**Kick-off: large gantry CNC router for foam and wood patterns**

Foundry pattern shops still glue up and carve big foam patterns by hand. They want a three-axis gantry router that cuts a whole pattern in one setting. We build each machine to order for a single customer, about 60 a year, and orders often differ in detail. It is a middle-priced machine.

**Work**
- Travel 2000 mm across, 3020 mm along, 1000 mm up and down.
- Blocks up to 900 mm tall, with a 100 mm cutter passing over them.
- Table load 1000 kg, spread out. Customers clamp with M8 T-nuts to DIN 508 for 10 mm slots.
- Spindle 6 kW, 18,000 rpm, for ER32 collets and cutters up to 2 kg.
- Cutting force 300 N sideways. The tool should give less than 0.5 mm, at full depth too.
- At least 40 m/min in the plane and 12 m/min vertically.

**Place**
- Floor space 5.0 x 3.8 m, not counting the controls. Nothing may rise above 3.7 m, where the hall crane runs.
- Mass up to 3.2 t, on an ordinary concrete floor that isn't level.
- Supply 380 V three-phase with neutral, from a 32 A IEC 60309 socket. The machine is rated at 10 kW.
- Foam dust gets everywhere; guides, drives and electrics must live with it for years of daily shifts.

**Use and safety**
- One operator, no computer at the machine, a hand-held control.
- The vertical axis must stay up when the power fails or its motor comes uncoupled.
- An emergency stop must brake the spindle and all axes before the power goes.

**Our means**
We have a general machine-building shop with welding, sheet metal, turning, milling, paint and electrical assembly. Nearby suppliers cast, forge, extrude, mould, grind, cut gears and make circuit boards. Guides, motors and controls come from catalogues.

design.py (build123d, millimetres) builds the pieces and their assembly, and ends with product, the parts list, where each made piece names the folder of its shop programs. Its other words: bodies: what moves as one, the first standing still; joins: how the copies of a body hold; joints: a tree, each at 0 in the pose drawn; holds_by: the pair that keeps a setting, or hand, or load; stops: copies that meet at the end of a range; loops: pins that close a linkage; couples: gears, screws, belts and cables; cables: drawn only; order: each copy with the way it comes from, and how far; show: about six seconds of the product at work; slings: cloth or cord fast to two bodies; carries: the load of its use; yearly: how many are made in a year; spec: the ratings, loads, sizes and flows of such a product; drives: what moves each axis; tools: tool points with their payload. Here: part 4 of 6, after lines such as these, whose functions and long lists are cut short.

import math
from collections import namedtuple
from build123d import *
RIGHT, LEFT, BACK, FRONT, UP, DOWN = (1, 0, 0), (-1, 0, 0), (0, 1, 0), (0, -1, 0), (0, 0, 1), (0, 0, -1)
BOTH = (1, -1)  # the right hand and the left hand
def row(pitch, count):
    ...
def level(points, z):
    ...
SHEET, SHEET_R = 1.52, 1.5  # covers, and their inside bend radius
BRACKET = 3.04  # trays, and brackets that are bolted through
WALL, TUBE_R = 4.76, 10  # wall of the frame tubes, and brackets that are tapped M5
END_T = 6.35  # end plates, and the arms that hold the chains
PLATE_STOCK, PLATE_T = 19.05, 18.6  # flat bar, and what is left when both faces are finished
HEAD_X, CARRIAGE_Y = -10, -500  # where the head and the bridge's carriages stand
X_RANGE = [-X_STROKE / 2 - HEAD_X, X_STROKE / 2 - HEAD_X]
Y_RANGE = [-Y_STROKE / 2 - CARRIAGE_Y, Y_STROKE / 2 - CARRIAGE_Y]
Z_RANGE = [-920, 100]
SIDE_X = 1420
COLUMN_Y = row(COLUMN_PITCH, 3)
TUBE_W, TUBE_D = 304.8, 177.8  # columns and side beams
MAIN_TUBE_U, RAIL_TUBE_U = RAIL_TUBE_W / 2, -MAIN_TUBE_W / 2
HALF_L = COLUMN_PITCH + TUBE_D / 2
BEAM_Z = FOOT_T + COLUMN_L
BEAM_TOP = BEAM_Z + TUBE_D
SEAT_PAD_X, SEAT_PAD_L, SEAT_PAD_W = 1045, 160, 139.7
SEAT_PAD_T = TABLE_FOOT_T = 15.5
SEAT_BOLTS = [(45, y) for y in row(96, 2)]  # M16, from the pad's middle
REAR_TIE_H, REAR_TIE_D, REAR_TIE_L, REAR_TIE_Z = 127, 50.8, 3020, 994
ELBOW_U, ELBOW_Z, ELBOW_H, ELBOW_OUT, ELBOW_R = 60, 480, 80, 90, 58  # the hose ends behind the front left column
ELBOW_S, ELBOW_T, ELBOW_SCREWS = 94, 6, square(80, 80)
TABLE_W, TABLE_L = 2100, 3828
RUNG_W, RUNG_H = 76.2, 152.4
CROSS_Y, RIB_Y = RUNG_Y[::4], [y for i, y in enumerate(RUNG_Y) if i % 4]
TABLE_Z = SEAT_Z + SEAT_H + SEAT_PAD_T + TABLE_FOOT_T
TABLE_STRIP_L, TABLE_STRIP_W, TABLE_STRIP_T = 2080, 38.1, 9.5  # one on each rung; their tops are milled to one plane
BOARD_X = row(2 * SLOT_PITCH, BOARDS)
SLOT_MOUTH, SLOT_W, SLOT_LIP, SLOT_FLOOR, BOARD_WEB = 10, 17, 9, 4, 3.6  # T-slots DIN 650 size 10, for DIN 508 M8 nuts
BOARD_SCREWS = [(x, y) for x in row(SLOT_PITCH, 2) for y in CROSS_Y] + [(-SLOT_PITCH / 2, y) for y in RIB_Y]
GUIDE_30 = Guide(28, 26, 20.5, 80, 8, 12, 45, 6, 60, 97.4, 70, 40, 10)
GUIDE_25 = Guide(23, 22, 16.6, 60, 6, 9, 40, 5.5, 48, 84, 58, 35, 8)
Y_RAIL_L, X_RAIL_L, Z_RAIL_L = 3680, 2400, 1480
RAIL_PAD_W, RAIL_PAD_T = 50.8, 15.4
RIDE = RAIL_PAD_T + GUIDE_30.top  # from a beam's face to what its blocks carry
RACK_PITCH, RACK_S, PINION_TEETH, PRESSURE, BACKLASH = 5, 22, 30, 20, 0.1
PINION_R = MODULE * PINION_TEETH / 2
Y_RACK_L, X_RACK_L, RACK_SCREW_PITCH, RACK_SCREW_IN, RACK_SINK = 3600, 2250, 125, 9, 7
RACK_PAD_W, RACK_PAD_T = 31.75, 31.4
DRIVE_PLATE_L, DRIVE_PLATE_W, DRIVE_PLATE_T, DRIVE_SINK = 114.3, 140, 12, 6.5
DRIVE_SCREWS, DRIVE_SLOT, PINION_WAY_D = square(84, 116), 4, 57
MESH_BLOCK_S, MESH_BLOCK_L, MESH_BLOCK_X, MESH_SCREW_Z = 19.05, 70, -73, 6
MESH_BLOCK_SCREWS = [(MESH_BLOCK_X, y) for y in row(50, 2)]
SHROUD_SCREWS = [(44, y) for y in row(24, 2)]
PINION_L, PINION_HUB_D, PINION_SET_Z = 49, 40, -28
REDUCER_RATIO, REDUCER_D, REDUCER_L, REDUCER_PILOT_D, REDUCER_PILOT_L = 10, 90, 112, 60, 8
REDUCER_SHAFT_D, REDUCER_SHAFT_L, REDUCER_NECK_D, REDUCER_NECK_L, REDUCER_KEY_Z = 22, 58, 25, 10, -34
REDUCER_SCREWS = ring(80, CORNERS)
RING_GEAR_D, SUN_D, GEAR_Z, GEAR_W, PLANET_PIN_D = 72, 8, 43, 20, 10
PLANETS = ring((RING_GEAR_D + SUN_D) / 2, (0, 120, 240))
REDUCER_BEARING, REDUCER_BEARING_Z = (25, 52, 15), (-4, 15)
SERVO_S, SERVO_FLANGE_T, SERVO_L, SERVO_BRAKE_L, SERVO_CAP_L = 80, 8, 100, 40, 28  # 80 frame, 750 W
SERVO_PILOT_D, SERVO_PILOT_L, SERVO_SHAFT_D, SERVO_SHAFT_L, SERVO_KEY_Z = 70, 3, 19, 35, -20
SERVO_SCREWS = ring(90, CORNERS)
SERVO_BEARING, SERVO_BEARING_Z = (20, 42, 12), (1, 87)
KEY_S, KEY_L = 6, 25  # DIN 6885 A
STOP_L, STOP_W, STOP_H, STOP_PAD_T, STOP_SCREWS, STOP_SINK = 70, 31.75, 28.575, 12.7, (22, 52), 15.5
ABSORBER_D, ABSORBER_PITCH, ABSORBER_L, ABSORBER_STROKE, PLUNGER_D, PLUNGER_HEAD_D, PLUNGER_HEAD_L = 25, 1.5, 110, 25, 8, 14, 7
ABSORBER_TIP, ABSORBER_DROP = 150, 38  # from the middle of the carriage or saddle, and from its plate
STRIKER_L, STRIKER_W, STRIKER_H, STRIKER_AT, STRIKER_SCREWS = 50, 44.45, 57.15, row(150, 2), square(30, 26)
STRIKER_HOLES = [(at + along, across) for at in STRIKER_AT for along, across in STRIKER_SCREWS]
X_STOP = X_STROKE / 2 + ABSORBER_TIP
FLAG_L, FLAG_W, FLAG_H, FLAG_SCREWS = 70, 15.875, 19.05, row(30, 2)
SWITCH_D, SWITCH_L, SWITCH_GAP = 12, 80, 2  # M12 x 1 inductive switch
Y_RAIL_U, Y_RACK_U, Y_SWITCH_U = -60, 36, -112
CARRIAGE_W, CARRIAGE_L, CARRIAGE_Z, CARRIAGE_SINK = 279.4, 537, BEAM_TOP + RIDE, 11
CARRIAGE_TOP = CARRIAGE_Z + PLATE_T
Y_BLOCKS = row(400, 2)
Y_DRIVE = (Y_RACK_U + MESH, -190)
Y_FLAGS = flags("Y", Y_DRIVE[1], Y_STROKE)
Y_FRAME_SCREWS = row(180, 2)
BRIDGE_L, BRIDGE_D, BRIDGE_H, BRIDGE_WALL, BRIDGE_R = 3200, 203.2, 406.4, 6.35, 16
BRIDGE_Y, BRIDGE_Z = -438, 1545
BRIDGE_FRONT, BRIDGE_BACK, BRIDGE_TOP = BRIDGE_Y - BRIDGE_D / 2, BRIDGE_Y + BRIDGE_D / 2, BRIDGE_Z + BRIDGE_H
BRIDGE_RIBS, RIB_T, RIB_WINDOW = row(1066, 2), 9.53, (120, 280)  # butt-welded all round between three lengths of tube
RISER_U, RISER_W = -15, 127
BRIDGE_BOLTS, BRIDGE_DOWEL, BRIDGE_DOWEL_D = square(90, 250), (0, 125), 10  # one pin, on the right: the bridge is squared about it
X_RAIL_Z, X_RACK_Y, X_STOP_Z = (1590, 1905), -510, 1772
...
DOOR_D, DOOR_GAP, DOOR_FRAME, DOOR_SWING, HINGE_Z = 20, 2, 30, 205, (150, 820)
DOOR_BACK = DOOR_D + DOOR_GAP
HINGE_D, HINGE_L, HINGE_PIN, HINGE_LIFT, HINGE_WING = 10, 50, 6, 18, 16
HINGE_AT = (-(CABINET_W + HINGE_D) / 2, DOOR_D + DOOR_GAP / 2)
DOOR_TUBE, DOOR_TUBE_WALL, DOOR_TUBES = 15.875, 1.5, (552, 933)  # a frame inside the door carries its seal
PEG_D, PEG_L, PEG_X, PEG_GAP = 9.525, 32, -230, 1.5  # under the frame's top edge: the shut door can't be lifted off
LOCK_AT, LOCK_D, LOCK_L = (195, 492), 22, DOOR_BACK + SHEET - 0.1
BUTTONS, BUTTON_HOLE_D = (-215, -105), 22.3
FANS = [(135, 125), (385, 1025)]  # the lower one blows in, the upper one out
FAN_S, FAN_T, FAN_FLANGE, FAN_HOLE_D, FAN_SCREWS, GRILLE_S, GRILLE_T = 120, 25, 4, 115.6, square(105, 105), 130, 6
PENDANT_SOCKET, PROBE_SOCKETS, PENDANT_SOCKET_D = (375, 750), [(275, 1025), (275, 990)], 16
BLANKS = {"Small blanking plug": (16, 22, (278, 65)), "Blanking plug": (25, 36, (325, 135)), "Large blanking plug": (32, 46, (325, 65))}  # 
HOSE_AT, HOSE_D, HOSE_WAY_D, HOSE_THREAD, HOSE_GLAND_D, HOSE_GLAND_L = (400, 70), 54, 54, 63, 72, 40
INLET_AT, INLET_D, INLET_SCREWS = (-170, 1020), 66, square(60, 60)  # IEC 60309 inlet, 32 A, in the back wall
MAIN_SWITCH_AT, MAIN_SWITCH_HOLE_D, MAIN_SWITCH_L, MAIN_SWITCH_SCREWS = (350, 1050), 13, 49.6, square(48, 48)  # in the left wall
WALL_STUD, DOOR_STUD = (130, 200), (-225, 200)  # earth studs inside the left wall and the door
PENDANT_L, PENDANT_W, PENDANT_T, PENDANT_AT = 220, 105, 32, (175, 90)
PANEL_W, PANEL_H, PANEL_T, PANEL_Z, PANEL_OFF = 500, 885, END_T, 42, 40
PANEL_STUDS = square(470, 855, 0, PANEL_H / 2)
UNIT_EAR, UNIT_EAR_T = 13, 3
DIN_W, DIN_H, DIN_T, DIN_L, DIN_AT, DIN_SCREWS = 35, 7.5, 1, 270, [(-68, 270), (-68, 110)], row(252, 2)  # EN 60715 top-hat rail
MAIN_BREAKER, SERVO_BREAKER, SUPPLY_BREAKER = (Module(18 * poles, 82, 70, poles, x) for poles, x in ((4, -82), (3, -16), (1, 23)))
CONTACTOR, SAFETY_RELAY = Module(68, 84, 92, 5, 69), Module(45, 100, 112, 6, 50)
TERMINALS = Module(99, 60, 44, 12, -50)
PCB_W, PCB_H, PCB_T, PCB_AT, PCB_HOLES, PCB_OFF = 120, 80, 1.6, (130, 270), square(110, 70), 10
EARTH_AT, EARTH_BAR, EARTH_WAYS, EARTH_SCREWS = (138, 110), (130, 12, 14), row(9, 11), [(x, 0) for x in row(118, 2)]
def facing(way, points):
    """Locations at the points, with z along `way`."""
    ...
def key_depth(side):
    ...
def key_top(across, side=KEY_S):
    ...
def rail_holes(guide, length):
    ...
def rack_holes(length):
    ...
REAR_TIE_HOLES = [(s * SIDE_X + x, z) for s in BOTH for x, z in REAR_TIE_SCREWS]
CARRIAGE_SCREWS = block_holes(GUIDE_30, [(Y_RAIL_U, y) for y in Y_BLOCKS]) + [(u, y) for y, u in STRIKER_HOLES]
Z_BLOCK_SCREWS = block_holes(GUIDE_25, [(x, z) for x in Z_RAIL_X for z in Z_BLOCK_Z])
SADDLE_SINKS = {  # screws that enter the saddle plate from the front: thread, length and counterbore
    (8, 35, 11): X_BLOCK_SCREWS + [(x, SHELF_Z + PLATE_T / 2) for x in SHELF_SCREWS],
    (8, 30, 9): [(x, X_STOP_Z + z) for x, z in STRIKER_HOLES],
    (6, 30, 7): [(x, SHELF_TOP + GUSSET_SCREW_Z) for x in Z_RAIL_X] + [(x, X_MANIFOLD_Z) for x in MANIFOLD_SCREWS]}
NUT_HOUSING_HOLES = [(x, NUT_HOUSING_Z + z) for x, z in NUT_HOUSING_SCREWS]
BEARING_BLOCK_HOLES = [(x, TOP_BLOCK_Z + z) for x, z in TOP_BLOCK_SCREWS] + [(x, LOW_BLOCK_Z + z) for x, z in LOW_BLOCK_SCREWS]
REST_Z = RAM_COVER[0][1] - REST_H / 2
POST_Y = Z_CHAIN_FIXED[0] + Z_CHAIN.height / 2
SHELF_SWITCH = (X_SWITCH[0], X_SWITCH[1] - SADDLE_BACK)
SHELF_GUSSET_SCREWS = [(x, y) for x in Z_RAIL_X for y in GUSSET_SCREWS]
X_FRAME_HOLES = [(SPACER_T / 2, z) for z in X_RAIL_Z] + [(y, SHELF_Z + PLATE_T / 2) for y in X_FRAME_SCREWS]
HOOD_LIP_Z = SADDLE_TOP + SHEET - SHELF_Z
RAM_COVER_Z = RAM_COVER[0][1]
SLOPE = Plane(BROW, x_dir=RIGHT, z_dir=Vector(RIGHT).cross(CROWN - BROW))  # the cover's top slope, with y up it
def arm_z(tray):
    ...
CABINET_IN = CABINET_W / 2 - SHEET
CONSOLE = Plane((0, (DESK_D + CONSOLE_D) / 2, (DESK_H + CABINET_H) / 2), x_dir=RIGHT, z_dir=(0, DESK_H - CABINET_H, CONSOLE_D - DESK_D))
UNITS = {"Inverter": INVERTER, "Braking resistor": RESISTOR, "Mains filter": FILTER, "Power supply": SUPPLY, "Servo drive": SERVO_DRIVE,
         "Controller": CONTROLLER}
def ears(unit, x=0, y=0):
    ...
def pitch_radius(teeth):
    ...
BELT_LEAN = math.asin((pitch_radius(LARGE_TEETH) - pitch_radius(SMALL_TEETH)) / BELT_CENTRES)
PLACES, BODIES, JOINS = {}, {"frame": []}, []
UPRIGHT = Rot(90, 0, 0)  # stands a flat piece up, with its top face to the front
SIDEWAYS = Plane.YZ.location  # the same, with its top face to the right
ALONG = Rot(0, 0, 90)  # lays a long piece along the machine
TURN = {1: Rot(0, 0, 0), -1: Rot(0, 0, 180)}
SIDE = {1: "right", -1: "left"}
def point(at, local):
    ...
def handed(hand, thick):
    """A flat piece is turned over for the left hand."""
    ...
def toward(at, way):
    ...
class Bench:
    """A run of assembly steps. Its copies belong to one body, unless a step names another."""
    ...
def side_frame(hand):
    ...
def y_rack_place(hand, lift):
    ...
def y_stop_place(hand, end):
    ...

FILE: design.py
def x_stop_place(end):
    return Pos(end * X_STOP, BRIDGE_FRONT, X_STOP_Z) * UPRIGHT * TURN[end]


def table(bench):
    ladder, z = Bench(), TABLE_Z + RUNG_H / 2
    cross = [ladder.put("Cross member", Pos(0, y, z), travel=200) for y in CROSS_Y]
    sides = {(s, half): ladder.put("Table side", Pos(s * (TABLE_W - RUNG_W) / 2, half * CROSS_Y[2] / 2, z) * ALONG, travel=200, weld=[cross[1], cross[1 + half]])
             for s in BOTH for half in BOTH}
    ribs = [ladder.put("Table rib", Pos(0, y, z), travel=200, weld=[sides[s, 1 if y > 0 else -1] for s in BOTH]) for y in RIB_Y]
    for y, member in zip(CROSS_Y + RIB_Y, cross + ribs):
        ladder.put("Table strip", Pos(0, y, TABLE_Z + RUNG_H), weld=[member])
    for s in BOTH:
        for y, seat_y, member in zip(CROSS_Y, COLUMN_Y, cross):
            ladder.put("Table cap", Pos(0, y, z) * TURN[s] * Pos(TABLE_W / 2 - WALL, 0, 0) * SIDEWAYS, (s, 0, 0), weld=[member])
            ladder.put("Table foot", Pos(0, seat_y, TABLE_Z - TABLE_FOOT_T) * TURN[s] * Pos(SEAT_PAD_X, 0, 0), DOWN,
                       weld=[member, sides[s, 1 if y > 0 else -1]])
    bench.take("table frame", ladder, (0, 0, 1500))
    for at in [Pos(0, y, TABLE_Z) * TURN[s] * Pos(SEAT_PAD_X, 0, 0) for s in BOTH for y in COLUMN_Y]:  # the rails' gauge is set in the bolts' play
        bench.step([bench.lay("Washer M16", at * Pos(*bolt)) for bolt in SEAT_BOLTS], UP, 20)
        bench.screws("Bolt M16x35", at, UP, level(SEAT_BOLTS, 3))
    for x in BOARD_X:
        at = Pos(x, 0, TABLE_Z + RUNG_H + TABLE_STRIP_T) * TURN[1 if x > 0 else -1]
        bench.put("Slot board", at)
        bench.screws("Button screw M5x10", at, UP, level(BOARD_SCREWS, SLOT_FLOOR))
    at = Pos(0, HALF_L, REAR_TIE_Z) * Rot(-90, 0, 0)
    bench.put("Rear tie", at, BACK)
    bench.screws("Cap screw M8x20", at, UP, level(REAR_TIE_HOLES, WALL))


def fit_rail(bench, piece, guide, length, at, screw):
    bench.put(piece, at, toward(at, UP))
    bench.screws(screw, at, UP, [(x, 0, guide.height - guide.sink) for x in rail_holes(guide, length)])


def fit_rack(bench, piece, length, at):
    rack = bench.put(piece, at)
    bench.screws("Cap screw M6x25", at, UP, level(rack_holes(length), RACK_S - RACK_SINK))
    return rack


def fit_block(bench, size, at, way, travel, body=None):
    bench.step([bench.lay(f"Guide {part} {size}", at, body) for part in ("block", "seal")], way, travel)


def fit_buffer(bench, at):
    copies = [bench.lay("Small buffer stud", at), bench.lay("Small buffer", at)]
    bench.step(copies, toward(at, UP), 25)
    return copies[1]


def fit_stop(bench, pad):
    at = pad * Pos(0, 0, STOP_PAD_T)
    block = bench.put("Stop block", at, toward(at, UP))
    bench.screws("Cap screw M12x25", at, UP, [(x, 0, STOP_H - STOP_SINK) for x in STOP_SCREWS])
    return block


def fit_strikers(bench, at):
    """`at` is on the plate's face between the two, with x along the travel. Gives the plungers of the low and the high end."""
    plungers = []
    for s in (-1, 1):
        striker = at * TURN[s] * Pos(STRIKER_AT[1], 0, 0)
        bench.put("Striker", striker, toward(at, DOWN))
        tip, nut = (striker * facing(RIGHT, [(x, 0, -ABSORBER_DROP)])[0] for x in (ABSORBER_TIP - STRIKER_AT[1], STRIKER_L / 2))
        plungers.append(bench.lay("Absorber plunger", tip))
        bench.step([bench.lay("Shock absorber", tip), plungers[-1]], toward(tip, UP), ABSORBER_L)
        bench.put("Lock nut M25", nut, toward(nut, UP))
    return plungers


def fit_flag(bench, at):
    bench.put("Switch flag", at, toward(at, UP))
    bench.screws("Cap screw M5x20", at, UP, [(x, 0, FLAG_H - 6) for x in FLAG_SCREWS])


def fit_switch(bench, at, nut_at):
    """`at` is its sensing face; the nut locks it against the plate."""
    bench.put("Proximity switch", at, toward(at, UP), 90)
    bench.put("Switch nut", nut_at, toward(nut_at, UP))


def fit_servo(bench, at, rotor_body, brake=0):
    name, unit = "Z servo" if brake else "Servo", Bench(bench.body)
    parts = {"case": at, "stator": at, "encoder": at * Pos(0, 0, SERVO_L + brake), "cap": at * Pos(0, 0, SERVO_L + brake)}
    if brake:
        parts["brake"] = at * Pos(0, 0, SERVO_L)
    copies = {part: unit.lay(f"{name} {part}", place) for part, place in parts.items()}
    copies["rotor"] = unit.lay(f"{name} rotor", at, rotor_body)
    unit.step([*copies.values(), *[unit.lay(f"{name} bearing", at * Pos(0, 0, z)) for z in SERVO_BEARING_Z]], UP, 60)
    fit_key(unit, "Key 6x6x25", at, SERVO_SHAFT_D, SERVO_KEY_Z, rotor_body)
    bench.take(rotor_body, unit, toward(at, (0, 0, 60)))
    bench.screws("Cap screw M6x20", at, UP, level(SERVO_SCREWS, SERVO_FLANGE_T))
    return [copies["stator"], copies["rotor"]]


def fit_key(bench, piece, at, shaft_d, z, body, side=KEY_S):
    bench.put(piece, at * Pos(shaft_d / 2 - key_depth(side), 0, z), toward(at, RIGHT), 10, body)


def rack_drive(bench, name, at, rack, sense):
    """`at` is on the carrying plate's top, on the pinion's axis, with the rack toward -x. `name` ends in the axis that it drives."""
    unit, flange, pinion_body, rotor_body = Bench(bench.body), at * Pos(0, 0, DRIVE_PLATE_T), f"{name} pinion", f"{name} rotor"
    unit.put("Drive plate", at)
    carrier, sun = unit.lay("Reducer carrier", flange, pinion_body), unit.lay("Reducer sun", flange, rotor_body)
    unit.step([unit.lay("Reducer case", flange), carrier, sun, *[unit.lay("Reducer bearing", flange * Pos(0, 0, z)) for z in REDUCER_BEARING_Z],
               *[unit.lay("Reducer planet", flange * Pos(*place, GEAR_Z), pinion_body) for place in PLANETS]], UP, 80)
    unit.screws("Cap screw M6x16", at, DOWN, level(REDUCER_SCREWS, DRIVE_SINK))
    fit_key(unit, "Key 6x6x25", flange, REDUCER_SHAFT_D, REDUCER_KEY_Z, pinion_body)
    pinion = unit.put("Pinion", flange * Pos(0, 0, -REDUCER_NECK_L), DOWN, body=pinion_body)
    unit.screws("Set screw M6x6", flange, RIGHT, [(key_top(REDUCER_SHAFT_D) + 6, 0, PINION_SET_Z)], pinion_body)
    unit.put("Thin nut M6", at * facing(LEFT, [(-DRIVE_PLATE_L / 2, 0, MESH_SCREW_Z)])[0], toward(at, LEFT))  # locks the screw that sets the mesh
    unit.put("Mesh block", at * Pos(MESH_BLOCK_X, 0, 0), toward(at, LEFT))
    unit.screws("Cap screw M6x40", at, LEFT, [(MESH_BLOCK_X - MESH_BLOCK_S / 2, 0, MESH_SCREW_Z)])
    bench.take(f"{name} reducer", unit, (0, 0, 400))
    bench.screws("Cap screw M6x35", at, UP, level(MESH_BLOCK_SCREWS, MESH_BLOCK_S))
    bench.washered("Cap screw M8x30", at, level(DRIVE_SCREWS, DRIVE_PLATE_T))
    SERVOS[name] = flange * Pos(0, 0, REDUCER_L)
    MOTORS[name] = fit_servo(bench, SERVOS[name], rotor_body)
    JOINTS.extend({"name": body, "type": "hinge", "on": bench.body, "moves": body, "at": list(at.position), "axis": list(UP)} for body in (pinion_body, rotor_body))
    COUPLES.append({"follows": pinion_body, "drive": name[-1], "ratio": sense * math.degrees(1 / PINION_R), "between": [pinion, rack]})
    COUPLES.append({"follows": rotor_body, "drive": pinion_body, "ratio": REDUCER_RATIO, "between": [sun, carrier], "unit": True})


def fit_pinion_guard(bench, at):
    bench.put("Pinion guard", at, DOWN)
    bench.screws("Button screw M5x8", at, DOWN, level(SHROUD_SCREWS, -SHEET))


def carriage_place(hand):
    return Pos(hand * SIDE_X, CARRIAGE_Y, CARRIAGE_Z)


def manifold_place(hand):
    return carriage_place(hand) * Pos(hand * Y_MANIFOLD[0], Y_MANIFOLD[1], 0) * ALONG


def y_guides(bench, hand):
    """Rail, rack and stops of one side, and the carriage on them."""
    x, at = hand * SIDE_X, carriage_place(hand)
    rail = Pos(x + hand * Y_RAIL_U, 0, BEAM_TOP + RAIL_PAD_T) * ALONG
    fit_rail(bench, "Y rail", GUIDE_30, Y_RAIL_L, rail, "Cap screw M8x25")
    RACKS[hand] = fit_rack(bench, "Y rack", Y_RACK_L, y_rack_place(hand, RACK_PAD_T))
    for y in Y_FLAGS:
        fit_flag(bench, Pos(x + hand * Y_SWITCH_U, y, BEAM_TOP) * ALONG)
    blocks = [fit_stop(bench, y_stop_place(hand, s)) for s in (-1, 1)]
    for y in Y_BLOCKS[::-1]:
        fit_block(bench, 30, rail * Pos(CARRIAGE_Y + y, 0, 0), FRONT, 1700, "bridge")
    manifold = manifold_place(hand)
    bench.put("Oil manifold", manifold, body="bridge")
    plate = Bench("bridge")
    CARRIAGES[hand] = plate.put(f"{SIDE[hand].title()} carriage", at)
    fit_pinion_guard(plate, at * Pos(hand * Y_DRIVE[0], Y_DRIVE[1], 0) * TURN[hand])
    plungers = fit_strikers(plate, at * ALONG)
    STOPS.extend({"joint": "Y", "at": end, "between": list(pair)} for end, *pair in zip(Y_RANGE, plungers, blocks))
    holes, strikers = [(hand * u, y, PLATE_T - CARRIAGE_SINK) for u, y in CARRIAGE_SCREWS], len(STRIKER_HOLES)
    plate.screws("Cap screw M8x20", at, UP, holes[-strikers:])
    bench.take(f"{SIDE[hand]} carriage with guard and strikers", plate, (0, 0, 120))
    bench.screws("Cap screw M8x16", at, UP, holes[:-strikers], "bridge")
    bench.screws("Cap screw M6x30", manifold, UP, [(y, 0, PLATE_T) for y in MANIFOLD_SCREWS], "bridge")


def bridge_end_place(hand):
    """In the plane of an end plate's outer face, at the middle of the beam's depth and at floor level: y is up."""
    return Pos(hand * (BRIDGE_L / 2 + END_T), BRIDGE_Y, 0) * TURN[hand] * SIDEWAYS


def bridge(bench):
    weldment, middle = Bench("bridge"), Pos(0, BRIDGE_Y, BRIDGE_Z)
    beams = [weldment.put("Left bridge beam", middle)]
    for x, piece in zip(BRIDGE_RIBS, ("Bridge beam", "Right bridge beam")):
        rib = weldment.put("Bridge rib", middle * Pos(x - RIB_T / 2, 0, BRIDGE_H / 2) * SIDEWAYS, RIGHT, weld=beams[-1:])
        beams.append(weldment.put(piece, middle, RIGHT, weld=[rib]))
    feet = {s: Pos(s * (SIDE_X + RISER_U), BRIDGE_Y, CARRIAGE_TOP) for s in BOTH}
    for s in BOTH:
        beam = beams[1 + s]
        weldment.put("Bridge end", middle * Pos(s * (BRIDGE_L + END_T) / 2 - END_T / 2, 0, 0) * SIDEWAYS, (s, 0, 0), weld=[beam])
        riser = weldment.put("Bridge riser", feet[s] * Pos(0, 0, PLATE_T), DOWN, weld=[beam])
        weldment.put("Bridge foot", feet[s], DOWN, weld=[riser])
        weldment.put("Stop pad", x_stop_place(s), FRONT, weld=[beam])
    pads = [Pos(0, BRIDGE_FRONT, z) * UPRIGHT for z in X_RAIL_Z]
    for at in pads:
        weldment.put("X rail pad", at, FRONT, weld=beams)
    weldment.put("X rack pad", Pos(0, X_RACK_Y, BRIDGE_TOP), weld=beams)
    bench.take("bridge weldment", weldment, (0, 0, 600))
    bench.put("Dowel 10x36", feet[1] * Pos(*BRIDGE_DOWEL, PLATE_T - 36), press=[CARRIAGES[1]])
    for s in BOTH:
        bench.screws("Cap screw M12x35", feet[s], UP, level(BRIDGE_BOLTS, PLATE_T))
        bench.put("Bridge grommet", bridge_end_place(s) * Pos(0, END_HOLE_Z, 0), (s, 0, 0), 15)
        at = Pos(s * TROUGH_L / 2, TROUGH_SCREW_Y, BRIDGE_Z)
        bench.put("Bellows trough", at, DOWN, 40)
        bench.screws("Button screw M5x8", at, DOWN, [(x, 0, -SHEET) for x in TROUGH_SCREWS])
    for at in pads:
        fit_rail(bench, "X rail", GUIDE_30, X_RAIL_L, at * Pos(0, 0, RAIL_PAD_T), "Cap screw M8x25")
    RACKS[0] = fit_rack(bench, "X rack", X_RACK_L, Pos(0, X_RACK_Y, BRIDGE_TOP + RACK_PAD_T))
    for x in X_FLAGS:
        fit_flag(bench, Pos(x, X_SWITCH[1], BRIDGE_TOP))
    fit_bellows_rail(bench, RUNNER_X[1])


def fit_bellows_rail(bench, x):
    at = Pos(x, RUNNER_Y, BRIDGE_TOP)
    bench.put("Bellows rail", at)
    bench.screws("Button screw M5x8", at, UP, level(RUNNER_SCREWS, SHEET))


def on_head(y, z=0):
    """An upright frame on the head's middle: its y is the height over z, and its z points to the front."""
    return Pos(HEAD_X, y, z) * UPRIGHT


SHELF = Pos(HEAD_X, SADDLE_BACK, SHELF_Z)
SCREW_AXIS = Pos(HEAD_X, SCREW_Y, 0)
Z_MOTOR = Pos(HEAD_X, Z_MOTOR_Y, RAM_TOP)
SPINDLE = Pos(HEAD_X, SPINDLE_Y, SPINDLE_Z)
X_ARM = Pos(HEAD_X + X_ARM_X, BRIDGE_BACK + X_TRAY.lane, arm_z(X_TRAY))
Y_ARM = Pos(-SIDE_X - TUBE_W / 2 - Y_TRAY.lane, BRIDGE_Y + Y_ARM_Y, arm_z(Y_TRAY)) * ALONG


def saddle():
    bench, back = Bench("saddle"), on_head(SADDLE_BACK)
    bench.put("Saddle plate", on_head(SADDLE_BACK, SADDLE_Z), FRONT)
    for x in Z_RAIL_X:
        for z in Z_BLOCK_Z:
            fit_block(bench, 25, back * Pos(x, z, SADDLE_T + GUIDE_25.top) * Rot(180, 0, 90), FRONT, 60)
    bench.screws("Cap screw M6x25", back, DOWN, level(Z_BLOCK_SCREWS, 7))
    bench.put("Shelf", SHELF, BACK)
    for x in Z_RAIL_X:
        bench.put("Gusset", SHELF * Pos(x - GUSSET_T / 2, 0, PLATE_T) * SIDEWAYS)
    bench.screws("Cap screw M6x25", SHELF, DOWN, level(SHELF_GUSSET_SCREWS, 7))
    for z in X_RAIL_Z:
        bench.put("Block spacer", back * Pos(0, z, -SPACER_T), BACK)
        for x in X_BLOCKS:
            fit_block(bench, 30, back * Pos(x, z, -SPACER_T - GUIDE_30.top), BACK, 60)
    PLUNGERS.extend(fit_strikers(bench, back * Pos(0, X_STOP_Z, 0)))
    bench.put("Oil manifold", back * Pos(0, X_MANIFOLD_Z, 0), BACK)
    for (thread, length, sink), holes in SADDLE_SINKS.items():
        bench.screws(f"Cap screw M{thread}x{length}", back, UP, level(holes, SADDLE_T - sink))
    reach = FLAG_H + SWITCH_GAP
    SWITCHES["X"] = Pos(HEAD_X + X_SWITCH[0], X_SWITCH[1], BRIDGE_TOP + reach)
    fit_switch(bench, SWITCHES["X"], SHELF * Pos(*SHELF_SWITCH, PLATE_T))
    SWITCHES["Z"] = on_head(RAM_BACK + RAM_RIB_H + reach) * Pos(*Z_SWITCH) * Rot(180, 0, 0)
    fit_switch(bench, SWITCHES["Z"], back * Pos(*Z_SWITCH) * Rot(180, 0, 0))
    return bench


def ball_screw():
    """The screw with its nut in the nut's housing, which is later screwed to the saddle."""
    bench, top = Bench("saddle"), SCREW_AXIS * Pos(0, 0, NUT_HOUSING_Z + NUT_HOUSING_H)
    screw, nut = bench.lay("Ball screw", SCREW_AXIS * Pos(0, 0, SHOULDER_Z), "Z screw"), bench.lay("Ball nut", top)
    bench.step([screw, nut], UP, 60)
    bench.put("Nut housing", SCREW_AXIS * Pos(0, 0, NUT_HOUSING_Z), DOWN, 300)
    bench.screws("Cap screw M6x25", top, UP, level(NUT_SCREWS, NUT_FLANGE_T))
    upper = [fit_buffer(bench, top * Pos(x, 0, 0)) for x in NUT_BUFFERS]
    lower = [fit_buffer(bench, top * Pos(x, 0, -NUT_HOUSING_H) * Rot(180, 0, 0)) for x in NUT_BUFFERS]

    def bearing(name, z, way):
        at = SCREW_AXIS * Pos(0, 0, z)
        rings = [bench.lay(f"{name} inner ring", at, "Z screw"), bench.lay(f"{name} outer ring", at, "ram")]
        bench.step(rings, way, 100)

    bearing("Bearing 6004", LOW_BEARING_Z, DOWN)
    bench.put("Circlip", SCREW_AXIS * Pos(0, 0, LOW_BEARING_Z - CIRCLIP_T), DOWN, 10, "Z screw", snap=[screw])
    low = bench.put("Low block", SCREW_AXIS * Pos(0, 0, LOW_BLOCK_Z), DOWN, body="ram")
    high = bench.put("Top block", SCREW_AXIS * Pos(0, 0, TOP_BLOCK_Z), UP, 120, "ram")
    for z in (SHOULDER_Z, SHOULDER_Z + BEARING_7204[2]):
        bearing("Bearing 7204", z, UP)
    bench.put("Lock nut", SCREW_AXIS * Pos(0, 0, BEARING_TOP + 1), travel=80, body="Z screw")
    bench.put("Bearing cap", SCREW_AXIS * Pos(0, 0, BEARING_TOP), travel=80, body="ram")
    bench.screws("Cap screw M6x16", SCREW_AXIS, UP, level(BEARING_CAP_SCREWS, BRAKE_Z - 6.5), "ram")
    brake = SCREW_AXIS * Pos(0, 0, BRAKE_Z)
    fit_key(bench, "Key 5x5x45", brake, SCREW_END_D, SCREW_KEY_Z, "Z screw", SCREW_KEY_S)
    bench.step([bench.lay("Screw brake", brake, "ram"), bench.lay("Screw brake hub", brake, "Z screw")], UP, 60)
    bench.screws("Cap screw M4x25", brake, UP, level(BRAKE_SCREWS, BRAKE_H), "ram")
    STOPS.extend({"joint": "Z", "at": end, "between": pair} for end, pair in zip(Z_RANGE, ([high, upper[0]], [low, lower[0]])))
    COUPLES.append({"follows": "Z screw", "drive": "Z", "ratio": 360 / SCREW_LEAD, "between": [screw, nut], "unit": True})
    return bench


ROLLER_X = (pitch_radius(SMALL_TEETH) + BELT_BACK + ROLLER_D / 2) / math.cos(BELT_LEAN) + BELT_SWITCH_Y * math.tan(BELT_LEAN)
BELT_SWITCH = Plane((HEAD_X - ROLLER_X, Z_MOTOR_Y + BELT_SWITCH_Y, BELT_Z), x_dir=UP, z_dir=LEFT).location


def ram():
    bench, back = Bench("ram"), on_head(RAM_BACK)
    plate = bench.put("Ram plate", on_head(RAM_BACK, RAM_Z), FRONT)
    strips = {s: bench.put("Ram strip", on_head(RAM_FACE, RAM_Z) * Pos(s * RAM_STRIP_X, 0, 0) * handed(s, RAM_STRIP_T), FRONT, weld=[plate]) for s in BOTH}
    box = bench.put("Ram box", Pos(HEAD_X, RAM_FACE, RAM_BOX[0][1]), FRONT, weld=[plate])
    for s in BOTH:
        bench.put("Motor pad", Pos(HEAD_X + s * MOTOR_PAD_X, RAM_FACE, RAM_TOP - MOTOR_PAD_T / 2) * handed(s, 0), weld=[plate, box])
    for s, x, dowel in zip((-1, 1), Z_RAIL_X, ADAPTER_DOWELS):
        bench.put("Dowel 8x28", on_head(RAM_FACE) * Pos(*dowel), FRONT, press=[strips[s]])
        at = back * Pos(x, Z_RAIL_MID, 0) * Rot(180, 0, -90 * s)  # its shoulder is toward the screw
        bench.put("Rail riser", at, BACK)
        fit_rail(bench, "Z rail", GUIDE_25, Z_RAIL_L, at * Pos(0, 0, RAIL_RISER_T), "Cap screw M6x40")
    for z in Z_FLAGS:
        fit_flag(bench, back * Pos(Z_SWITCH[0], z, -RAM_RIB_H) * Rot(180, 0, 90))
    bench.take("ball screw", ball_screw(), (0, 100, 0))
    bench.screws("Cap screw M8x25", back, UP, level(BEARING_BLOCK_HOLES, RAM_PLATE_T))
    for s in BOTH:
        at = back * Pos(s * REST_X, REST_Z, RAM_T)
        bench.put("Cover rest", at, FRONT)
        bench.screws("Cap screw M5x25", at, UP, [(0, z, REST_T - 6) for z in REST_SCREWS])
    motor = Bench("ram")
    motor.put("Motor plate", Z_MOTOR)
    SERVOS["Z"] = Z_MOTOR * Rot(180, 0, 0)
    MOTORS["Z"] = fit_servo(motor, SERVOS["Z"], "Z rotor", SERVO_BRAKE_L)
    bench.take("Z motor on its plate", motor, (0, 0, 220))
    bench.washered("Cap screw M8x30", Z_MOTOR, level(MOTOR_PLATE_SCREWS, MOTOR_PLATE_T))
    pulleys = []
    for piece, y, shaft_d, body in (("Motor pulley", Z_MOTOR_Y, SERVO_SHAFT_D, "Z rotor"), ("Screw pulley", SCREW_Y, SCREW_END_D, "Z screw")):
        at = Pos(HEAD_X, y, PULLEY_Z)
        pulleys.append(bench.put(piece, at, body=body))
        bench.screws("Set screw M5x6", at, LEFT, [(-shaft_d / 2 - 6 + 0.01, 0, PULLEY_HUB_L / 2)], body)
        JOINTS.append({"name": body, "type": "hinge", "on": "ram", "moves": body, "at": list(at.position), "axis": list(UP)})
    belt = bench.lay("Belt", Pos(HEAD_X, Z_MOTOR_Y, BELT_Z) * ALONG)
    bench.steps.append({"put": [belt], "in_place": "wound"})  # slipped over the pulleys while the motor plate is loose
    COUPLES.append({"follows": "Z rotor", "drive": "Z screw", "between": pulleys, "belt": belt})
    stand, weldment = Z_MOTOR * Pos(0, 0, MOTOR_PLATE_T), Bench("ram")
    weldment.put("Belt guard", stand, DOWN, weld=[weldment.put("Chain stand", stand)])
    wall = GUARD_W / 2 - ROLLER_X
    weldment.step([weldment.lay("Belt switch", BELT_SWITCH), weldment.lay("Belt switch roller", BELT_SWITCH)], LEFT, 30)
    weldment.put("Switch nut", BELT_SWITCH * Pos(0, 0, wall - SHEET) * Rot(180, 0, 0), RIGHT, 20)
    weldment.put("Switch nut", BELT_SWITCH * Pos(0, 0, wall), LEFT, BELT_SWITCH_L)
    bench.take("chain stand with the belt guard", weldment, (0, 0, 80))
    bench.screws("Button screw M5x12", stand, UP, level(STAND_SCREWS, BRACKET))
    return bench


def head(bench):
    """Saddle and ram are built aside, lowered past the right end of the X rails and run onto them."""
    unit = saddle()
    unit.take("ram with its screw", ram(), (0, 0, 600))
    unit.screws("Cap screw M8x30", on_head(SADDLE_BACK), DOWN, level(NUT_HOUSING_HOLES, 9))
    fit_pinion_guard(unit, SHELF * Pos(0, X_DRIVE_Y, 0) * ALONG)
    arm = Bench("saddle")
    arm.put("X chain arm", X_ARM)
    fit_chain_end(arm, "X", False)
    unit.take("X chain arm with its chain end", arm, (0, 0, -60))
    unit.screws("Cap screw M6x25", SHELF, UP, level(X_ARM_SCREWS, PLATE_T))
    bench.take("head", unit, (X_RAIL_L / 2 + 150 - HEAD_X, 0, 0), (0, 0, 700))
    blocks = [fit_stop(bench, x_stop_place(s)) for s in (-1, 1)]
    STOPS.extend({"joint": "X", "at": end, "between": list(pair)} for end, *pair in zip(X_RANGE, PLUNGERS, blocks))


def fit_tray(bench, axis, tray, wall, grommet):
    """`wall` is on the face that carries the tray, with x along the tray and y outward."""
    at, out = wall * Pos(tray.middle, 0, tray.z), toward(wall, BACK)
    bench.put(f"{axis} tray", at, out)
    bench.screws("Button screw M5x8", at, BACK, [(x, BRACKET, TRAY_SCREW_Z) for x in tray.screws])
    bench.put(grommet, wall * facing(BACK, [(tray.hole[0], 0, tray.hole[1])])[0], out, 15)
    fit_chain_end(bench, axis, True, (0, 0, -20))


OIL_PUMP = Pos(PUMP_X, BRIDGE_BACK, PUMP_Z) * TURN[-1] * UPRIGHT
ELBOW = Pos(-SIDE_X - ELBOW_U, COLUMN_Y[0] + TUBE_D / 2, ELBOW_Z) * TURN[-1] * UPRIGHT
Y_WALL, X_WALL = Pos(-SIDE_X - TUBE_W / 2, 0, 0) * ALONG, Pos(0, BRIDGE_BACK, 0)
FEED_TAG = Y_WALL * Pos(FEED_STUD[0], 0, FEED_STUD[1]) * Rot(-90, 0, 90)
STRAPS = {  # the studs at both ends of each earth strap; a tag's barrel points along -y
    "Y": (Y_WALL * Pos(BEAM_STUD[0], 0, BEAM_STUD[1]) * Rot(-90, 0, -90), bridge_end_place(-1) * Pos(-END_STUD[0], END_STUD[1], 0)),
    "X": (X_WALL * Pos(BRIDGE_STUD[0], 0, BRIDGE_STUD[1]) * Rot(-90, 0, 90), SHELF * Pos(*SHELF_STUDS[0]) * Rot(180, 0, 90)),
    "Z": (SHELF * Pos(*SHELF_STUDS[1], PLATE_T), Z_MOTOR * Pos(*RAM_STUD, MOTOR_PLATE_T) * Rot(0, 0, 90))}


def fit_earth(bench, at, body=None):
    bench.put("Earth tag", at, toward(at, UP), 20, body)
    bench.screws("Button screw M5x8", at, UP, [(0, 0, 1)], body)


def drives_and_fittings(frame, on_bridge, on_saddle):
    for s in BOTH:
        name, top = f"{SIDE[s]} Y", Pos(s * SIDE_X, CARRIAGE_Y + Y_DRIVE[1], CARRIAGE_TOP) * TURN[s]
        rack_drive(on_bridge, name, top * Pos(Y_DRIVE[0], 0, 0), RACKS[s], s)
        SWITCHES[name] = top * Pos(Y_SWITCH_U, 0, FLAG_H + SWITCH_GAP - RIDE - PLATE_T)
        fit_switch(on_bridge, SWITCHES[name], top * Pos(Y_SWITCH_U, 0, 0))
    rack_drive(on_saddle, "X", SHELF * Pos(0, X_DRIVE_Y, PLATE_T) * ALONG, RACKS[0], -1)
    on_bridge.put("Oil pump", OIL_PUMP, BACK)
    on_bridge.screws("Button screw M5x10", OIL_PUMP, UP, level(PUMP_EARS, 3))
    post = Pos(HEAD_X, POST_Y, SHELF_TOP)
    on_saddle.put("Chain post", post)
    on_saddle.screws("Button screw M6x16", post, UP, level(POST_SCREWS, END_T))
    fit_chain_end(on_saddle, "Z", True)
    fit_earth(frame, FEED_TAG)
    for axis, studs in STRAPS.items():
        for at, body in zip(studs, RUNS[axis].bodies):
            fit_earth(frame, at, body)
    frame.put("Hose elbow", ELBOW, BACK)
    frame.screws("Button screw M5x12", ELBOW, UP, level(ELBOW_SCREWS, ELBOW_T))


def head_cheek(s):
    return Pos(s * (RAM_W + SHEET) / 2 - SHEET / 2, 0, 0) * SIDEWAYS


def head_frames(bench):
    """What stays on the saddle when its hood is off."""
    bench.put("Hood front", SHELF)
    bench.screws("Button screw M5x10", SHELF, UP, [(x, -SADDLE_T / 2, HOOD_LIP_Z) for x in HOOD_SCREWS])
    for s in BOTH:
        X_FRAMES[s] = bench.put("X bellows frame", Pos(HEAD_X, SADDLE_BACK, X_BELLOWS_Z) * head_cheek(s), (s, 0, 0))
        bench.screws("Button screw M5x10", Pos(HEAD_X, SADDLE_BACK), (s, 0, 0), [(s * HEAD_W / 2, y, z) for y, z in X_FRAME_HOLES])


def head_covers(on_saddle, on_ram):
    """Both go on with the chain and its leads in place."""
    hood = Bench("saddle")
    wrap = hood.put("Saddle hood", SHELF)
    for s in BOTH:
        hood.put("Hood cheek", SHELF * head_cheek(s), (s, 0, 0), weld=[wrap])
    on_saddle.take("saddle hood", hood, (0, 400, 0))
    for s in BOTH:
        on_saddle.screws("Button screw M5x10", SHELF, (s, 0, 0), [(s * HEAD_W / 2, y, PLATE_T / 2) for y in HOOD_SIDE_SCREWS])
    cover, at = Bench("ram"), Pos(HEAD_X, RAM_FRONT, RAM_COVER_Z)
    wrap, slope = cover.put("Ram cover", at), at * SLOPE.location
    for hole in LID_SCREWS:
        cover.put("Clinch nut", slope * Pos(*hole, -SHEET) * Rot(180, 0, 0), toward(slope, DOWN), 10, press=[wrap])
    for s in BOTH:
        cover.put("Ram cheek", at * head_cheek(s), (s, 0, 0), weld=[wrap])
    on_ram.take("ram cover", cover, (0, 0, 40), (0, -10, 45), (0, -300, 0))
    for s in BOTH:
        on_ram.screws("Button screw M5x6", Pos(HEAD_X), (s, 0, 0), [(s * HEAD_W / 2, RAM_COVER_SCREW_Y, z) for z in RAM_COVER_SCREWS])
    on_ram.put("Chain lid", slope, toward(slope, UP))
    on_ram.screws("Button screw M5x6", slope, UP, level(LID_SCREWS, SHEET))


# A chain's frame is on its fixed pivot. A link of lean 0 runs along z, and one of lean 90 along -y; `reach` is where the
# moving pivot lies along these two ways. The links up to pivot `shut` hang from the fixed end, and the rest from the moving one.

Run = namedtuple("Run", "chain at reach links shut bodies")


def long_run(tray, wall, arm, links, bodies):
    at = wall * Pos(tray.pivot, tray.lane, tray.z + CHAIN_RISE) * Rot(0, 0, -90) * Rot(-90, 0, 0)
    along = point(wall.inverse(), arm.position).X + CHAIN_END_SCREWS[0][1] - tray.pivot
    return Run(LONG_CHAIN, at, (along, 2 * LOOP_R), links, links, bodies)

RUNS = {"Y": long_run(Y_TRAY, Y_WALL, Y_ARM, Y_LINKS, ("frame", "bridge")),
        "X": long_run(X_TRAY, X_WALL, X_ARM, X_LINKS, ("bridge", "saddle")),
        "Z": Run(Z_CHAIN, Pos(HEAD_X, *Z_CHAIN_FIXED), (Z_CHAIN_MOVING[1] - Z_CHAIN_FIXED[1], Z_CHAIN_FIXED[0] - Z_CHAIN_MOVING[0]),
                 len(Z_CHAIN_LEANS), 15, ("saddle", "ram"))}


def chain_leans(axis, travel=0):
    """How the links lie when the axis has made its travel: out, round half a circle, and back."""
    run = RUNS[axis]
    pitch, along, across = run.chain.pitch, run.reach[0] + travel, run.reach[1]
    straight = (run.links * pitch - math.pi * across / 2 + along) / 2
    leans = [min(max(((i + 0.5) * pitch - straight) / (across / 2), 0), math.pi) for i in range(run.links)]
    give = [math.sin(lean) for lean in leans]
    if axis == "Z":
        last, share = (Z_CHAIN_TAUT, travel / Z_RANGE[1]) if travel > 0 else (map(math.degrees, leans), min(1, 2 * travel / Z_RANGE[0]))
        leans = [math.radians(share * lean + (1 - share) * drawn) for lean, drawn in zip(last, Z_CHAIN_LEANS)]
        give = [math.sin(math.pi * (i + 0.5) / run.links) for i in range(run.links)]
    for _ in range(10):  # the bend gives until the last pins are in the moving end
        cos, sin = [math.cos(lean) for lean in leans], [math.sin(lean) for lean in leans]
        short, low = along / pitch - sum(cos), across / pitch - sum(sin)
        ss, sc, cc = (sum(g * a * b for g, a, b in zip(give, *pair)) for pair in ((sin, sin), (sin, cos), (cos, cos)))
        a, b = (cc * short + sc * low) / (ss * cc - sc * sc), (sc * short + ss * low) / (ss * cc - sc * sc)
        leans = [lean + g * (b * c - a * s) for lean, g, s, c in zip(leans, give, sin, cos)]
    return [math.degrees(lean) for lean in leans]


def chain_turns(axis, travel=0):
    """The angle at each link's hinge: its eyes up to the shutting pivot, and its pins beyond."""
    leans, shut = chain_leans(axis, travel), RUNS[axis].shut
    turns = [b - a for a, b in zip([0, *leans], [*leans, 180])]
    return turns[:shut] + turns[shut + 1:]


def chain_links(axis):
    links, at = [], RUNS[axis].at
    for lean in chain_leans(axis):
        links.append(at * Rot(lean, 0, 0))
        at = links[-1] * Pos(0, 0, RUNS[axis].chain.pitch) * Rot(-lean, 0, 0)
    return links


def chain_end_place(axis, fixed):
    run = RUNS[axis]
    return run.at if fixed else run.at * Pos(0, -run.reach[1], run.reach[0]) * Rot(180, 0, 0)


def chain_kind(axis):
    return "Z chain" if axis == "Z" else "Long chain"


def fit_chain_end(bench, axis, fixed, *nut_path):
    """An arm or post is tapped for it; on thinner sheet it has lock nuts, which leave by the path."""
    s, at, half = -1 if fixed else 1, chain_end_place(axis, fixed), RUNS[axis].chain.height / 2
    bench.put(f"{chain_kind(axis)} {'fixed' if fixed else 'moving'} end", at, toward(at, (0, 0, -s)), 80)
    bench.screws(f"Button screw M5x{16 if nut_path else 10}", at, (0, s, 0), [(x, s * (CHAIN_BAR_T - half), s * z) for x, z in CHAIN_END_SCREWS])
    if nut_path:
        seats = facing((0, -s, 0), [(x, -s * (half + BRACKET), s * z) for x, z in CHAIN_END_SCREWS])
        bench.steps.append({"put": [bench.lay("Nyloc nut M5", at * seat) for seat in seats], "path": [list(move) for move in nut_path]})


def fit_chain(bench, axis):
    run, links, joints = RUNS[axis], chain_links(axis), []
    chain, bodies = run.chain, [run.bodies[0], *[f"{axis} link {i + 1}" for i in range(run.links)], run.bodies[1]]
    for i, (at, turn) in enumerate(zip(links, chain_turns(axis)), 1):
        parts = [bench.lay(f"{chain_kind(axis)} link", at, bodies[i])]
        if axis == "Z":
            parts += [bench.lay("Z chain bar", at * Pos(0, s * (chain.height - CHAIN_BAR_T) / 2, chain.pitch / 2), bodies[i]) for s in BOTH]
        bench.steps.append({"put": parts, "in_place": "threaded"})  # the links snap together
        back = 0 if i == 1 and axis != "Z" else round(-CHAIN_FLEX - turn)  # the first link can only rise from its tray
        on, pivot, way = (bodies[i - 1], 0, RIGHT) if i <= run.shut else (bodies[i + 1], chain.pitch, LEFT)
        joints.append({"name": bodies[i], "type": "hinge", "on": on, "moves": bodies[i], "at": list(point(at, (0, 0, pivot))),
                       "axis": toward(at, way), "range": [back, round(CHAIN_FLEX - turn)], "limp": True})
    JOINTS.extend(joints[:run.shut] + joints[run.shut:][::-1])
    last = links[run.shut - 1]
    LOOPS.append({"between": bodies[run.shut:run.shut + 2], "at": list(point(last, (0, 0, chain.pitch))), "axis": toward(last, RIGHT)})


def fit_spindle(bench):
    unit, at = Bench("ram"), on_head(RAM_FRONT)
    unit.put("Spindle adapter", on_head(RAM_FRONT, RAM_Z), FRONT)
    fixed = [unit.lay(f"Spindle {part}", SPINDLE) for part in ("stator", "body", "foot", "nose", "cap")]
    fixed += [unit.lay("Spindle nose bearing", SPINDLE * Pos(0, 0, z)) for z in NOSE_BEARING_Z]
    fixed.append(unit.lay("Spindle tail bearing", SPINDLE * Pos(0, 0, TAIL_BEARING_Z)))
    turning = [unit.lay("Spindle rotor", SPINDLE, "spindle"), unit.lay("Spindle fan", SPINDLE * Pos(0, 0, SPINDLE_L + 10), "spindle")]
    unit.step(fixed + turning, FRONT, 60)
    unit.screws("Cap screw M8x35", at, DOWN, [(x, SPINDLE_Z + z, 10) for x, z in SPINDLE_SCREWS])
    bench.take("spindle on its adapter", unit, (0, -100, 0))
    bench.screws("Cap screw M10x45", at, UP, level(ADAPTER_SCREWS, ADAPTER_T))
    bench.put("Collet", SPINDLE, DOWN, body="spindle")
    bench.put("Collet nut", SPINDLE, DOWN, body="spindle")
    MOTORS["spindle"] = [fixed[0], turning[0]]


Y_BELLOWS_L = {end: HALF_L + CAP_L - SHEET - 2 * WALL - CARRIAGE_L / 2 - end * CARRIAGE_Y for end in BOTH}
X_BELLOWS_L = {s: (BRIDGE_L - HEAD_W) / 2 - WALL - s * HEAD_X for s in BOTH}
END = {-1: "front", 1: "rear"}


def y_covers(bench, hand):
    x = hand * SIDE_X
    for end in BOTH:
        at = carriage_place(hand) * TURN[-end] * Pos(0, -CARRIAGE_L / 2, 0) * UPRIGHT
        frame = bench.put("Y bellows frame", at, UP, 180, "bridge")
        bench.screws("Button screw M5x12", at, UP, [(u, PLATE_T / 2, WALL) for u in Y_FRAME_SCREWS], "bridge")
        cloth = bench.put(f"Y bellows {END[end]}", at * Pos(0, Y_BELLOWS_Z - CARRIAGE_Z, WALL), (0, end, 0), Y_BELLOWS_L[end] + 50, "bridge", glue=[frame])
        cap, at = Bench(), Pos(x, end * HALF_L, CAP_Z) * TURN[end]
        hood = cap.put("Cap hood", at)
        nose = at * Pos(0, CAP_L - SHEET, CAP_FRAME_Z - CAP_Z)
        bracket = cap.put("Cap bracket", at, DOWN, weld=[hood])
        tray = cap.put("Cap tray", at, (0, -end, 0), weld=[hood])
        for s in BOTH:
            cap.put("Cap cheek", at * Pos(s * (COVER_U - SHEET / 2) - SHEET / 2, 0, 0) * SIDEWAYS, toward(at, (s, 0, 0)), weld=[hood, bracket, tray])
        cap.put("Cap frame", nose, (0, -end, 0), CAP_L + 20, glue=[cloth])
        cap.screws("Button screw M5x6", at, BACK, [(u, CAP_L, z - CAP_Z) for u, z in CAP_FRAME_SCREWS])
        for s in BOTH:
            cap.screws("Button screw M5x6", at, (s, 0, 0), [(s * COVER_U, CAP_L - CAP_SIDE_SCREW[0], CAP_SIDE_SCREW[1] - CAP_Z)])
        bench.take(f"{END[end]} {SIDE[hand]} cap", cap, (0, end * 400, 0))
        bench.screws("Button screw M5x8", at, BACK, [(u, SHEET, z - CAP_Z) for u in CAP_SCREWS_U for z in CAP_SCREWS_Z])
        SLINGS.append([cloth, "frame", "bridge"])
    for s in BOTH:
        for y in row(HALF_L, 2):
            at = Pos(x + s * TUBE_W / 2, y, COVER_Z) * TURN[s]
            bench.put("Side cover", at, (s, 0, 0))
            bench.screws("Button screw M5x8", at, RIGHT, [(SHEET, v, COVER_SCREW_Z - COVER_Z) for v in COVER_SCREWS])


def bridge_covers(bench):
    for s in BOTH:
        stays = [Pos(s * STAY_X, STAY_Y, BRIDGE_TOP), Pos(s * STAY_X, BRIDGE_BACK, STAY_Z) * Rot(-90, 0, 0)]
        for at in stays:
            bench.put("Housing stay", at, toward(at, UP))
            bench.screws("Button screw M5x10", at, UP, level(STAY_FOOT_SCREWS, WALL))
        fit_bellows_rail(bench, RUNNER_X[1 + s])
        end = bench.put("X bellows end", Pos(s * (BRIDGE_L - WALL) / 2 - WALL / 2, X_BELLOWS_FRONT, X_BELLOWS_Z) * SIDEWAYS, UP, 550)
        bench.screws("Button screw M5x12", Pos(), (s, 0, 0), [(s * (BRIDGE_L / 2 + END_T), y, z) for y, z in X_END_SCREWS])
        start = HEAD_X + HEAD_W / 2 if s > 0 else WALL - BRIDGE_L / 2
        cloth = bench.put(f"X bellows {SIDE[s]}", Pos(start, X_BELLOWS_FRONT, X_BELLOWS_Z) * SIDEWAYS, UP, 550, "saddle", glue=[X_FRAMES[s], end])
        SLINGS.append([cloth, "bridge", "saddle"])
        shell, at = Bench("bridge"), Pos(s * HOUSING_X, BRIDGE_Y, HOUSING_Z)
        wrap = shell.put(f"{SIDE[s].title()} housing", at)
        shell.put("Housing cheek", at * Pos(s * (HOUSING_W - SHEET / 2) - SHEET / 2, 0, 0) * SIDEWAYS, (s, 0, 0), weld=[wrap])
        bench.take(f"{SIDE[s]} housing", shell, (0, 0, 600))
        for at in stays:
            bench.screws("Button screw M5x8", at, UP, level(STAY_LIP_SCREWS, STAY_H + SHEET))
        bench.screws("Button screw M5x6", Pos(s * SIDE_X, HOUSING_FRONT), FRONT, [(u, 0, z) for u, z in HOUSING_SCREWS])


CABINET = Pos(*CABINET_AT, CASTOR_H)
CABINET_SIDE = CABINET * Pos(CABINET_W / 2, 0, 0) * SIDEWAYS  # the right wall's outside
PANEL = CABINET * Pos(0, CABINET_D - SHEET - PANEL_OFF, PANEL_Z) * UPRIGHT
INLET = CABINET * Pos(INLET_AT[0], CABINET_D, INLET_AT[1]) * TURN[-1] * UPRIGHT
DOOR_AXIS, LOCK = point(CABINET, (*HINGE_AT, 0)), CABINET * UPRIGHT * Pos(*LOCK_AT)
PENDANT = CABINET * Pos(*PENDANT_AT, DESK_H)
MAIN_SWITCH = CABINET * Pos(-CABINET_W / 2, *MAIN_SWITCH_AT) * TURN[-1] * SIDEWAYS
CABINET_STUDS = {"frame": CABINET * Pos(-CABINET_IN, *WALL_STUD) * SIDEWAYS, "door": CABINET * Pos(DOOR_STUD[0], SHEET, DOOR_STUD[1]) * TURN[-1] * UPRIGHT}
MODULES = {"Main breaker": (MAIN_BREAKER, 0), "Servo breaker": (SERVO_BREAKER, 0), "Supply breaker": (SUPPLY_BREAKER, 0),
           "Contactor": (CONTACTOR, 0), "Safety relay": (SAFETY_RELAY, 1), "Terminal row": (TERMINALS, 1)}


def mounting_plate():
    bench, face, out = Bench(), PANEL * Pos(0, 0, PANEL_T), FRONT
    bench.put("Mounting plate", PANEL, out)
    for piece, unit in UNITS.items():
        for place in unit.places:
            bench.put(piece, face * Pos(*place), out)
            bench.screws(f"Button screw M{unit.screw}x10", face, UP, level(ears(unit, *place), UNIT_EAR_T))
    rails = []
    for place in DIN_AT:
        rails.append(bench.put("DIN rail", face * Pos(*place), out))
        bench.screws("Button screw M5x8", face * Pos(*place), UP, [(x, 0, DIN_T) for x in DIN_SCREWS])
    for piece, (module, rail) in MODULES.items():
        bench.put(piece, face * Pos(*DIN_AT[rail]) * Pos(module.x, 0, 0), out, 20, snap=[rails[rail]])
    pcb = face * Pos(*PCB_AT)
    bench.step([bench.lay("Board spacer", pcb * Pos(*hole)) for hole in PCB_HOLES], out, 20)
    bench.put("Interface board", pcb * Pos(0, 0, PCB_OFF), out)
    bench.screws("Cap screw M3x6", pcb, UP, level(PCB_HOLES, PCB_OFF + PCB_T))
    bench.put("Earth bar", face * Pos(*EARTH_AT), out)
    bench.screws("Cap screw M5x20", face * Pos(*EARTH_AT), UP, level(EARTH_SCREWS, EARTH_BAR[2]))
    return bench


def cabinet():
    def way_out(at, *first):
        """What sits on the inside of a wall leaves it by the move `first`, and then the cabinet by way of its middle."""
        across = point(CABINET, (0, CABINET_D / 2, DESK_H / 2)) - at.position - Vector(first)
        return [list(first), list(across), [0, -CABINET_D, 0]]

    def through_door(parts, *first):
        copies = [bench.lay(*part) for part in parts]
        bench.steps.append({"put": copies, "path": way_out(parts[0][1], *first)})
        return copies

    def earth_stud(body):
        at = CABINET_STUDS[body]
        return [("Weld stud", at), ("Earth tag", at * Pos(0, 0, 1)), ("Nut M5", at * Pos(0, 0, 2))]

    bench = Bench()
    floor = bench.put("Cabinet floor", CABINET)
    shell = bench.put("Cabinet shell", CABINET, weld=[floor])
    face = bench.put("Cabinet front", CABINET * Pos(0, DOOR_BACK + SHEET, 0) * UPRIGHT, FRONT, weld=[floor, shell])
    bench.put("Cabinet right side", CABINET_SIDE * Pos(0, 0, -SHEET), RIGHT, weld=[floor, shell, face])
    side = bench.put("Cabinet left side", CABINET * Pos(-CABINET_W / 2, 0, 0) * SIDEWAYS, LEFT, weld=[floor, shell, face])
    for z in HINGE_Z:
        bench.put("Hinge pin half", CABINET * Pos(*HINGE_AT, z), LEFT, weld=[side])
    stud, _, _ = (through_door([part], 40, 0, 0)[0] for part in earth_stud("frame"))
    JOINS.append([stud, side, "weld"])
    for (x, y), turn in zip(CASTORS, (60, 60, 95, 20)):
        at = CABINET * Pos(x, y, 0) * Rot(0, 0, turn)
        bench.step([bench.lay("Castor fork", at), bench.lay("Castor wheel", at)], DOWN, 30)
        through_door([("Nyloc nut M10", at * Pos(0, 0, BRACKET))], 0, 0, 30)
    for place, turned in zip(FANS, (Rot(180, 0, 0), Pos(0, 0, -FAN_T))):
        at = CABINET_SIDE * Pos(*place)
        through_door([(f"Fan {part}", at * Pos(0, 0, -SHEET) * turned) for part in ("frame", "wheel")], -60, 0, 0)
        bench.put("Fan grille", at, RIGHT)
        bench.screws("Button screw M4x40", at, UP, level(FAN_SCREWS, GRILLE_T))
        for y, z in FAN_SCREWS:
            through_door([("Nyloc nut M4", at * Pos(y, z, -SHEET - FAN_T) * Rot(180, 0, 0))], -20, 0, 0)
    for piece, nut, place in (("Pendant plug", "Lock nut M16", PENDANT_SOCKET), ("Hose gland", f"Lock nut M{HOSE_THREAD}", HOSE_AT),
                              *[("Probe socket", "Lock nut M16", place) for place in PROBE_SOCKETS],
                              *[(plug, f"Lock nut M{d}", place) for plug, (d, _, place) in BLANKS.items()]):
        bench.put(piece, CABINET_SIDE * Pos(*place), RIGHT)
        through_door([(nut, CABINET_SIDE * Pos(*place, -SHEET) * Rot(180, 0, 0))], -70, 0, 0)
    for x, name, knob in zip(BUTTONS, ("Stop button", "Key switch"), ("head", "barrel")):
        at = CABINET * CONSOLE.location * Pos(x, 0, 0)
        bench.step([bench.lay(f"{name} body", at), bench.lay(f"{name} {knob}", at)], toward(at, UP), 30)
        through_door([(f"{name} contacts", at)], *toward(at, (0, 0, -60)))
    through_door([("Main switch body", MAIN_SWITCH)], 60, 0, 0)
    bench.put("Main switch front", MAIN_SWITCH, LEFT)
    bench.screws("Button screw M4x16", MAIN_SWITCH, UP, level(MAIN_SWITCH_SCREWS, 6))
    bench.put("Mains inlet", INLET, BACK)
    bench.screws("Button screw M5x16", INLET, UP, level(INLET_SCREWS, 6))
    through_door([("Nut M5", INLET * Pos(*hole, -SHEET) * Rot(180, 0, 0)) for hole in INLET_SCREWS], 0, -40, 0)
    bench.step([bench.lay("Plate spacer", PANEL * Pos(*hole, -PANEL_OFF)) for hole in PANEL_STUDS], FRONT, 30)
    bench.screws("Button screw M6x10", PANEL, DOWN, level(PANEL_STUDS, -PANEL_OFF - SHEET))
    bench.take("mounting plate", mounting_plate(), (0, -600, 0))
    bench.screws("Button screw M6x16", PANEL, UP, level(PANEL_STUDS, PANEL_T))
    door = Bench("door")
    pan = door.put("Cabinet door", CABINET, FRONT)
    for z in HINGE_Z:
        door.put("Hinge eye half", CABINET * Pos(*HINGE_AT, z), LEFT, weld=[pan])
    inside, (width, height) = CABINET * Pos(0, SHEET, DESK_H / 2) * Rot(-90, 0, 0), DOOR_TUBES
    stiles = [door.put("Door stile", inside * Pos(s * width / 2, 0, DOOR_TUBE / 2) * ALONG, BACK, weld=[pan]) for s in BOTH]
    rails = [door.put("Door rail", inside * Pos(0, s * height / 2, DOOR_TUBE / 2), BACK, weld=[pan, *stiles]) for s in BOTH]
    door.put("Door peg", inside * Pos(PEG_X, DOOR_FRAME + PEG_GAP + (PEG_D - DESK_H) / 2, 0), BACK, weld=[pan])
    door.put("Door seal", inside * Pos(0, 0, DOOR_TUBE), BACK, glue=stiles + rails)
    stud, _, _ = (door.put(*part, BACK, 30) for part in earth_stud("door"))
    JOINS.append([stud, pan, "weld"])
    door.step([door.lay("Lock body", LOCK), door.lay("Lock handle", LOCK, "lock")], FRONT, 40)
    door.put("Lock nut M22", LOCK * Pos(0, 0, -SHEET) * Rot(180, 0, 0), BACK, 30)
    door.put("Lock tongue", LOCK, BACK, 10, "lock")
    door.screws("Button screw M4x8", LOCK, DOWN, [(0, 0, -LOCK_L - 3.1)], "lock")
    bench.take("door", door, (0, 0, HINGE_LIFT + 2), (0, -100, 0))
    bench.steps[-1]["turn"] = {"at": list(DOOR_AXIS), "axis": list(DOWN), "angle": 90}  # it lifts off only when open
    bench.put("Pendant", PENDANT, rests=[shell])
    return bench


PLUNGERS, JOINTS, COUPLES, STOPS, LOOPS, SLINGS = [], [], [], [], [], []
RACKS, CARRIAGES, SWITCHES, SERVOS, MOTORS, X_FRAMES = {}, {}, {}, {}, {}, {}


def machine():
    frame, on_bridge, on_saddle, on_ram = (Bench(body) for body in ("frame", "bridge", "saddle", "ram"))
    on_bridge.steps = on_saddle.steps = on_ram.steps = frame.steps
    for hand in BOTH:
        frame.take(f"{SIDE[hand]} side frame", side_frame(hand), (hand * 500, 0, 0))
    table(frame)
    for hand in BOTH:
        y_guides(frame, hand)
    inner = frame.lay("Beam grommet", Pos(-SIDE_X - ELBOW_U, COLUMN_Y[0], BEAM_Z + WALL))  # over the column, through the hand hole
    frame.steps.append({"put": [inner], "path": [[0, 0, TUBE_D / 2], [ELBOW_U - MAIN_TUBE_U, 0, 0], [0, -TUBE_D, 0]]})
    fit_tray(frame, "Y", Y_TRAY, Y_WALL, "Beam grommet")
    bridge(on_bridge)
    fit_tray(on_bridge, "X", X_TRAY, X_WALL, "Bridge grommet")
    head(on_bridge)
    drives_and_fittings(frame, on_bridge, on_saddle)
    head_frames(on_saddle)
    fit_chain_end(on_ram, "Z", False, (0, 10, 0), (0, 0, 100))
    fit_spindle(on_ram)
    for hand in BOTH:
        y_covers(frame, hand)
    on_bridge.put("Y chain arm", Y_ARM, LEFT)
    on_bridge.screws("Button screw M6x12", bridge_end_place(-1), UP, [(-y, z, END_T) for y, z in Y_ARM_SCREWS])
    fit_chain_end(on_bridge, "Y", False)
    for axis in RUNS:
        fit_chain(frame, axis)
    bridge_covers(on_bridge)
    head_covers(on_saddle, on_ram)
    frame.take("cabinet", cabinet(), (0, -500, 0))
    return frame.steps


ORDER = machine()



MAINS_LEAD, EARTH_WIRE, PENDANT_LEAD, OIL_TUBE = 12, 4, 6, 4  # the first two have cores of 4 mm2
DRIVEN = ("left Y", "right Y", "X", "Z")
Lead = namedtuple("Lead", "d side up")  # its diameter, and its place in the bundle: power to one side, signals to the other
LEADS = {"spindle": Lead(12, -20, 0), "brake": Lead(5, -7, -14), "pump": Lead(6, -7, 14), "earth": Lead(EARTH_WIRE, 0, 0)}
for axis, power, up in zip(DRIVEN, ((-17, -11), (-8, -5), (-8, 5), (-17, 11)), row(8, 4)):
    LEADS.update({f"{axis} power": Lead(9, *power), f"{axis} switch": Lead(5, 6, up), f"{axis} encoder": Lead(7, 15, up)})
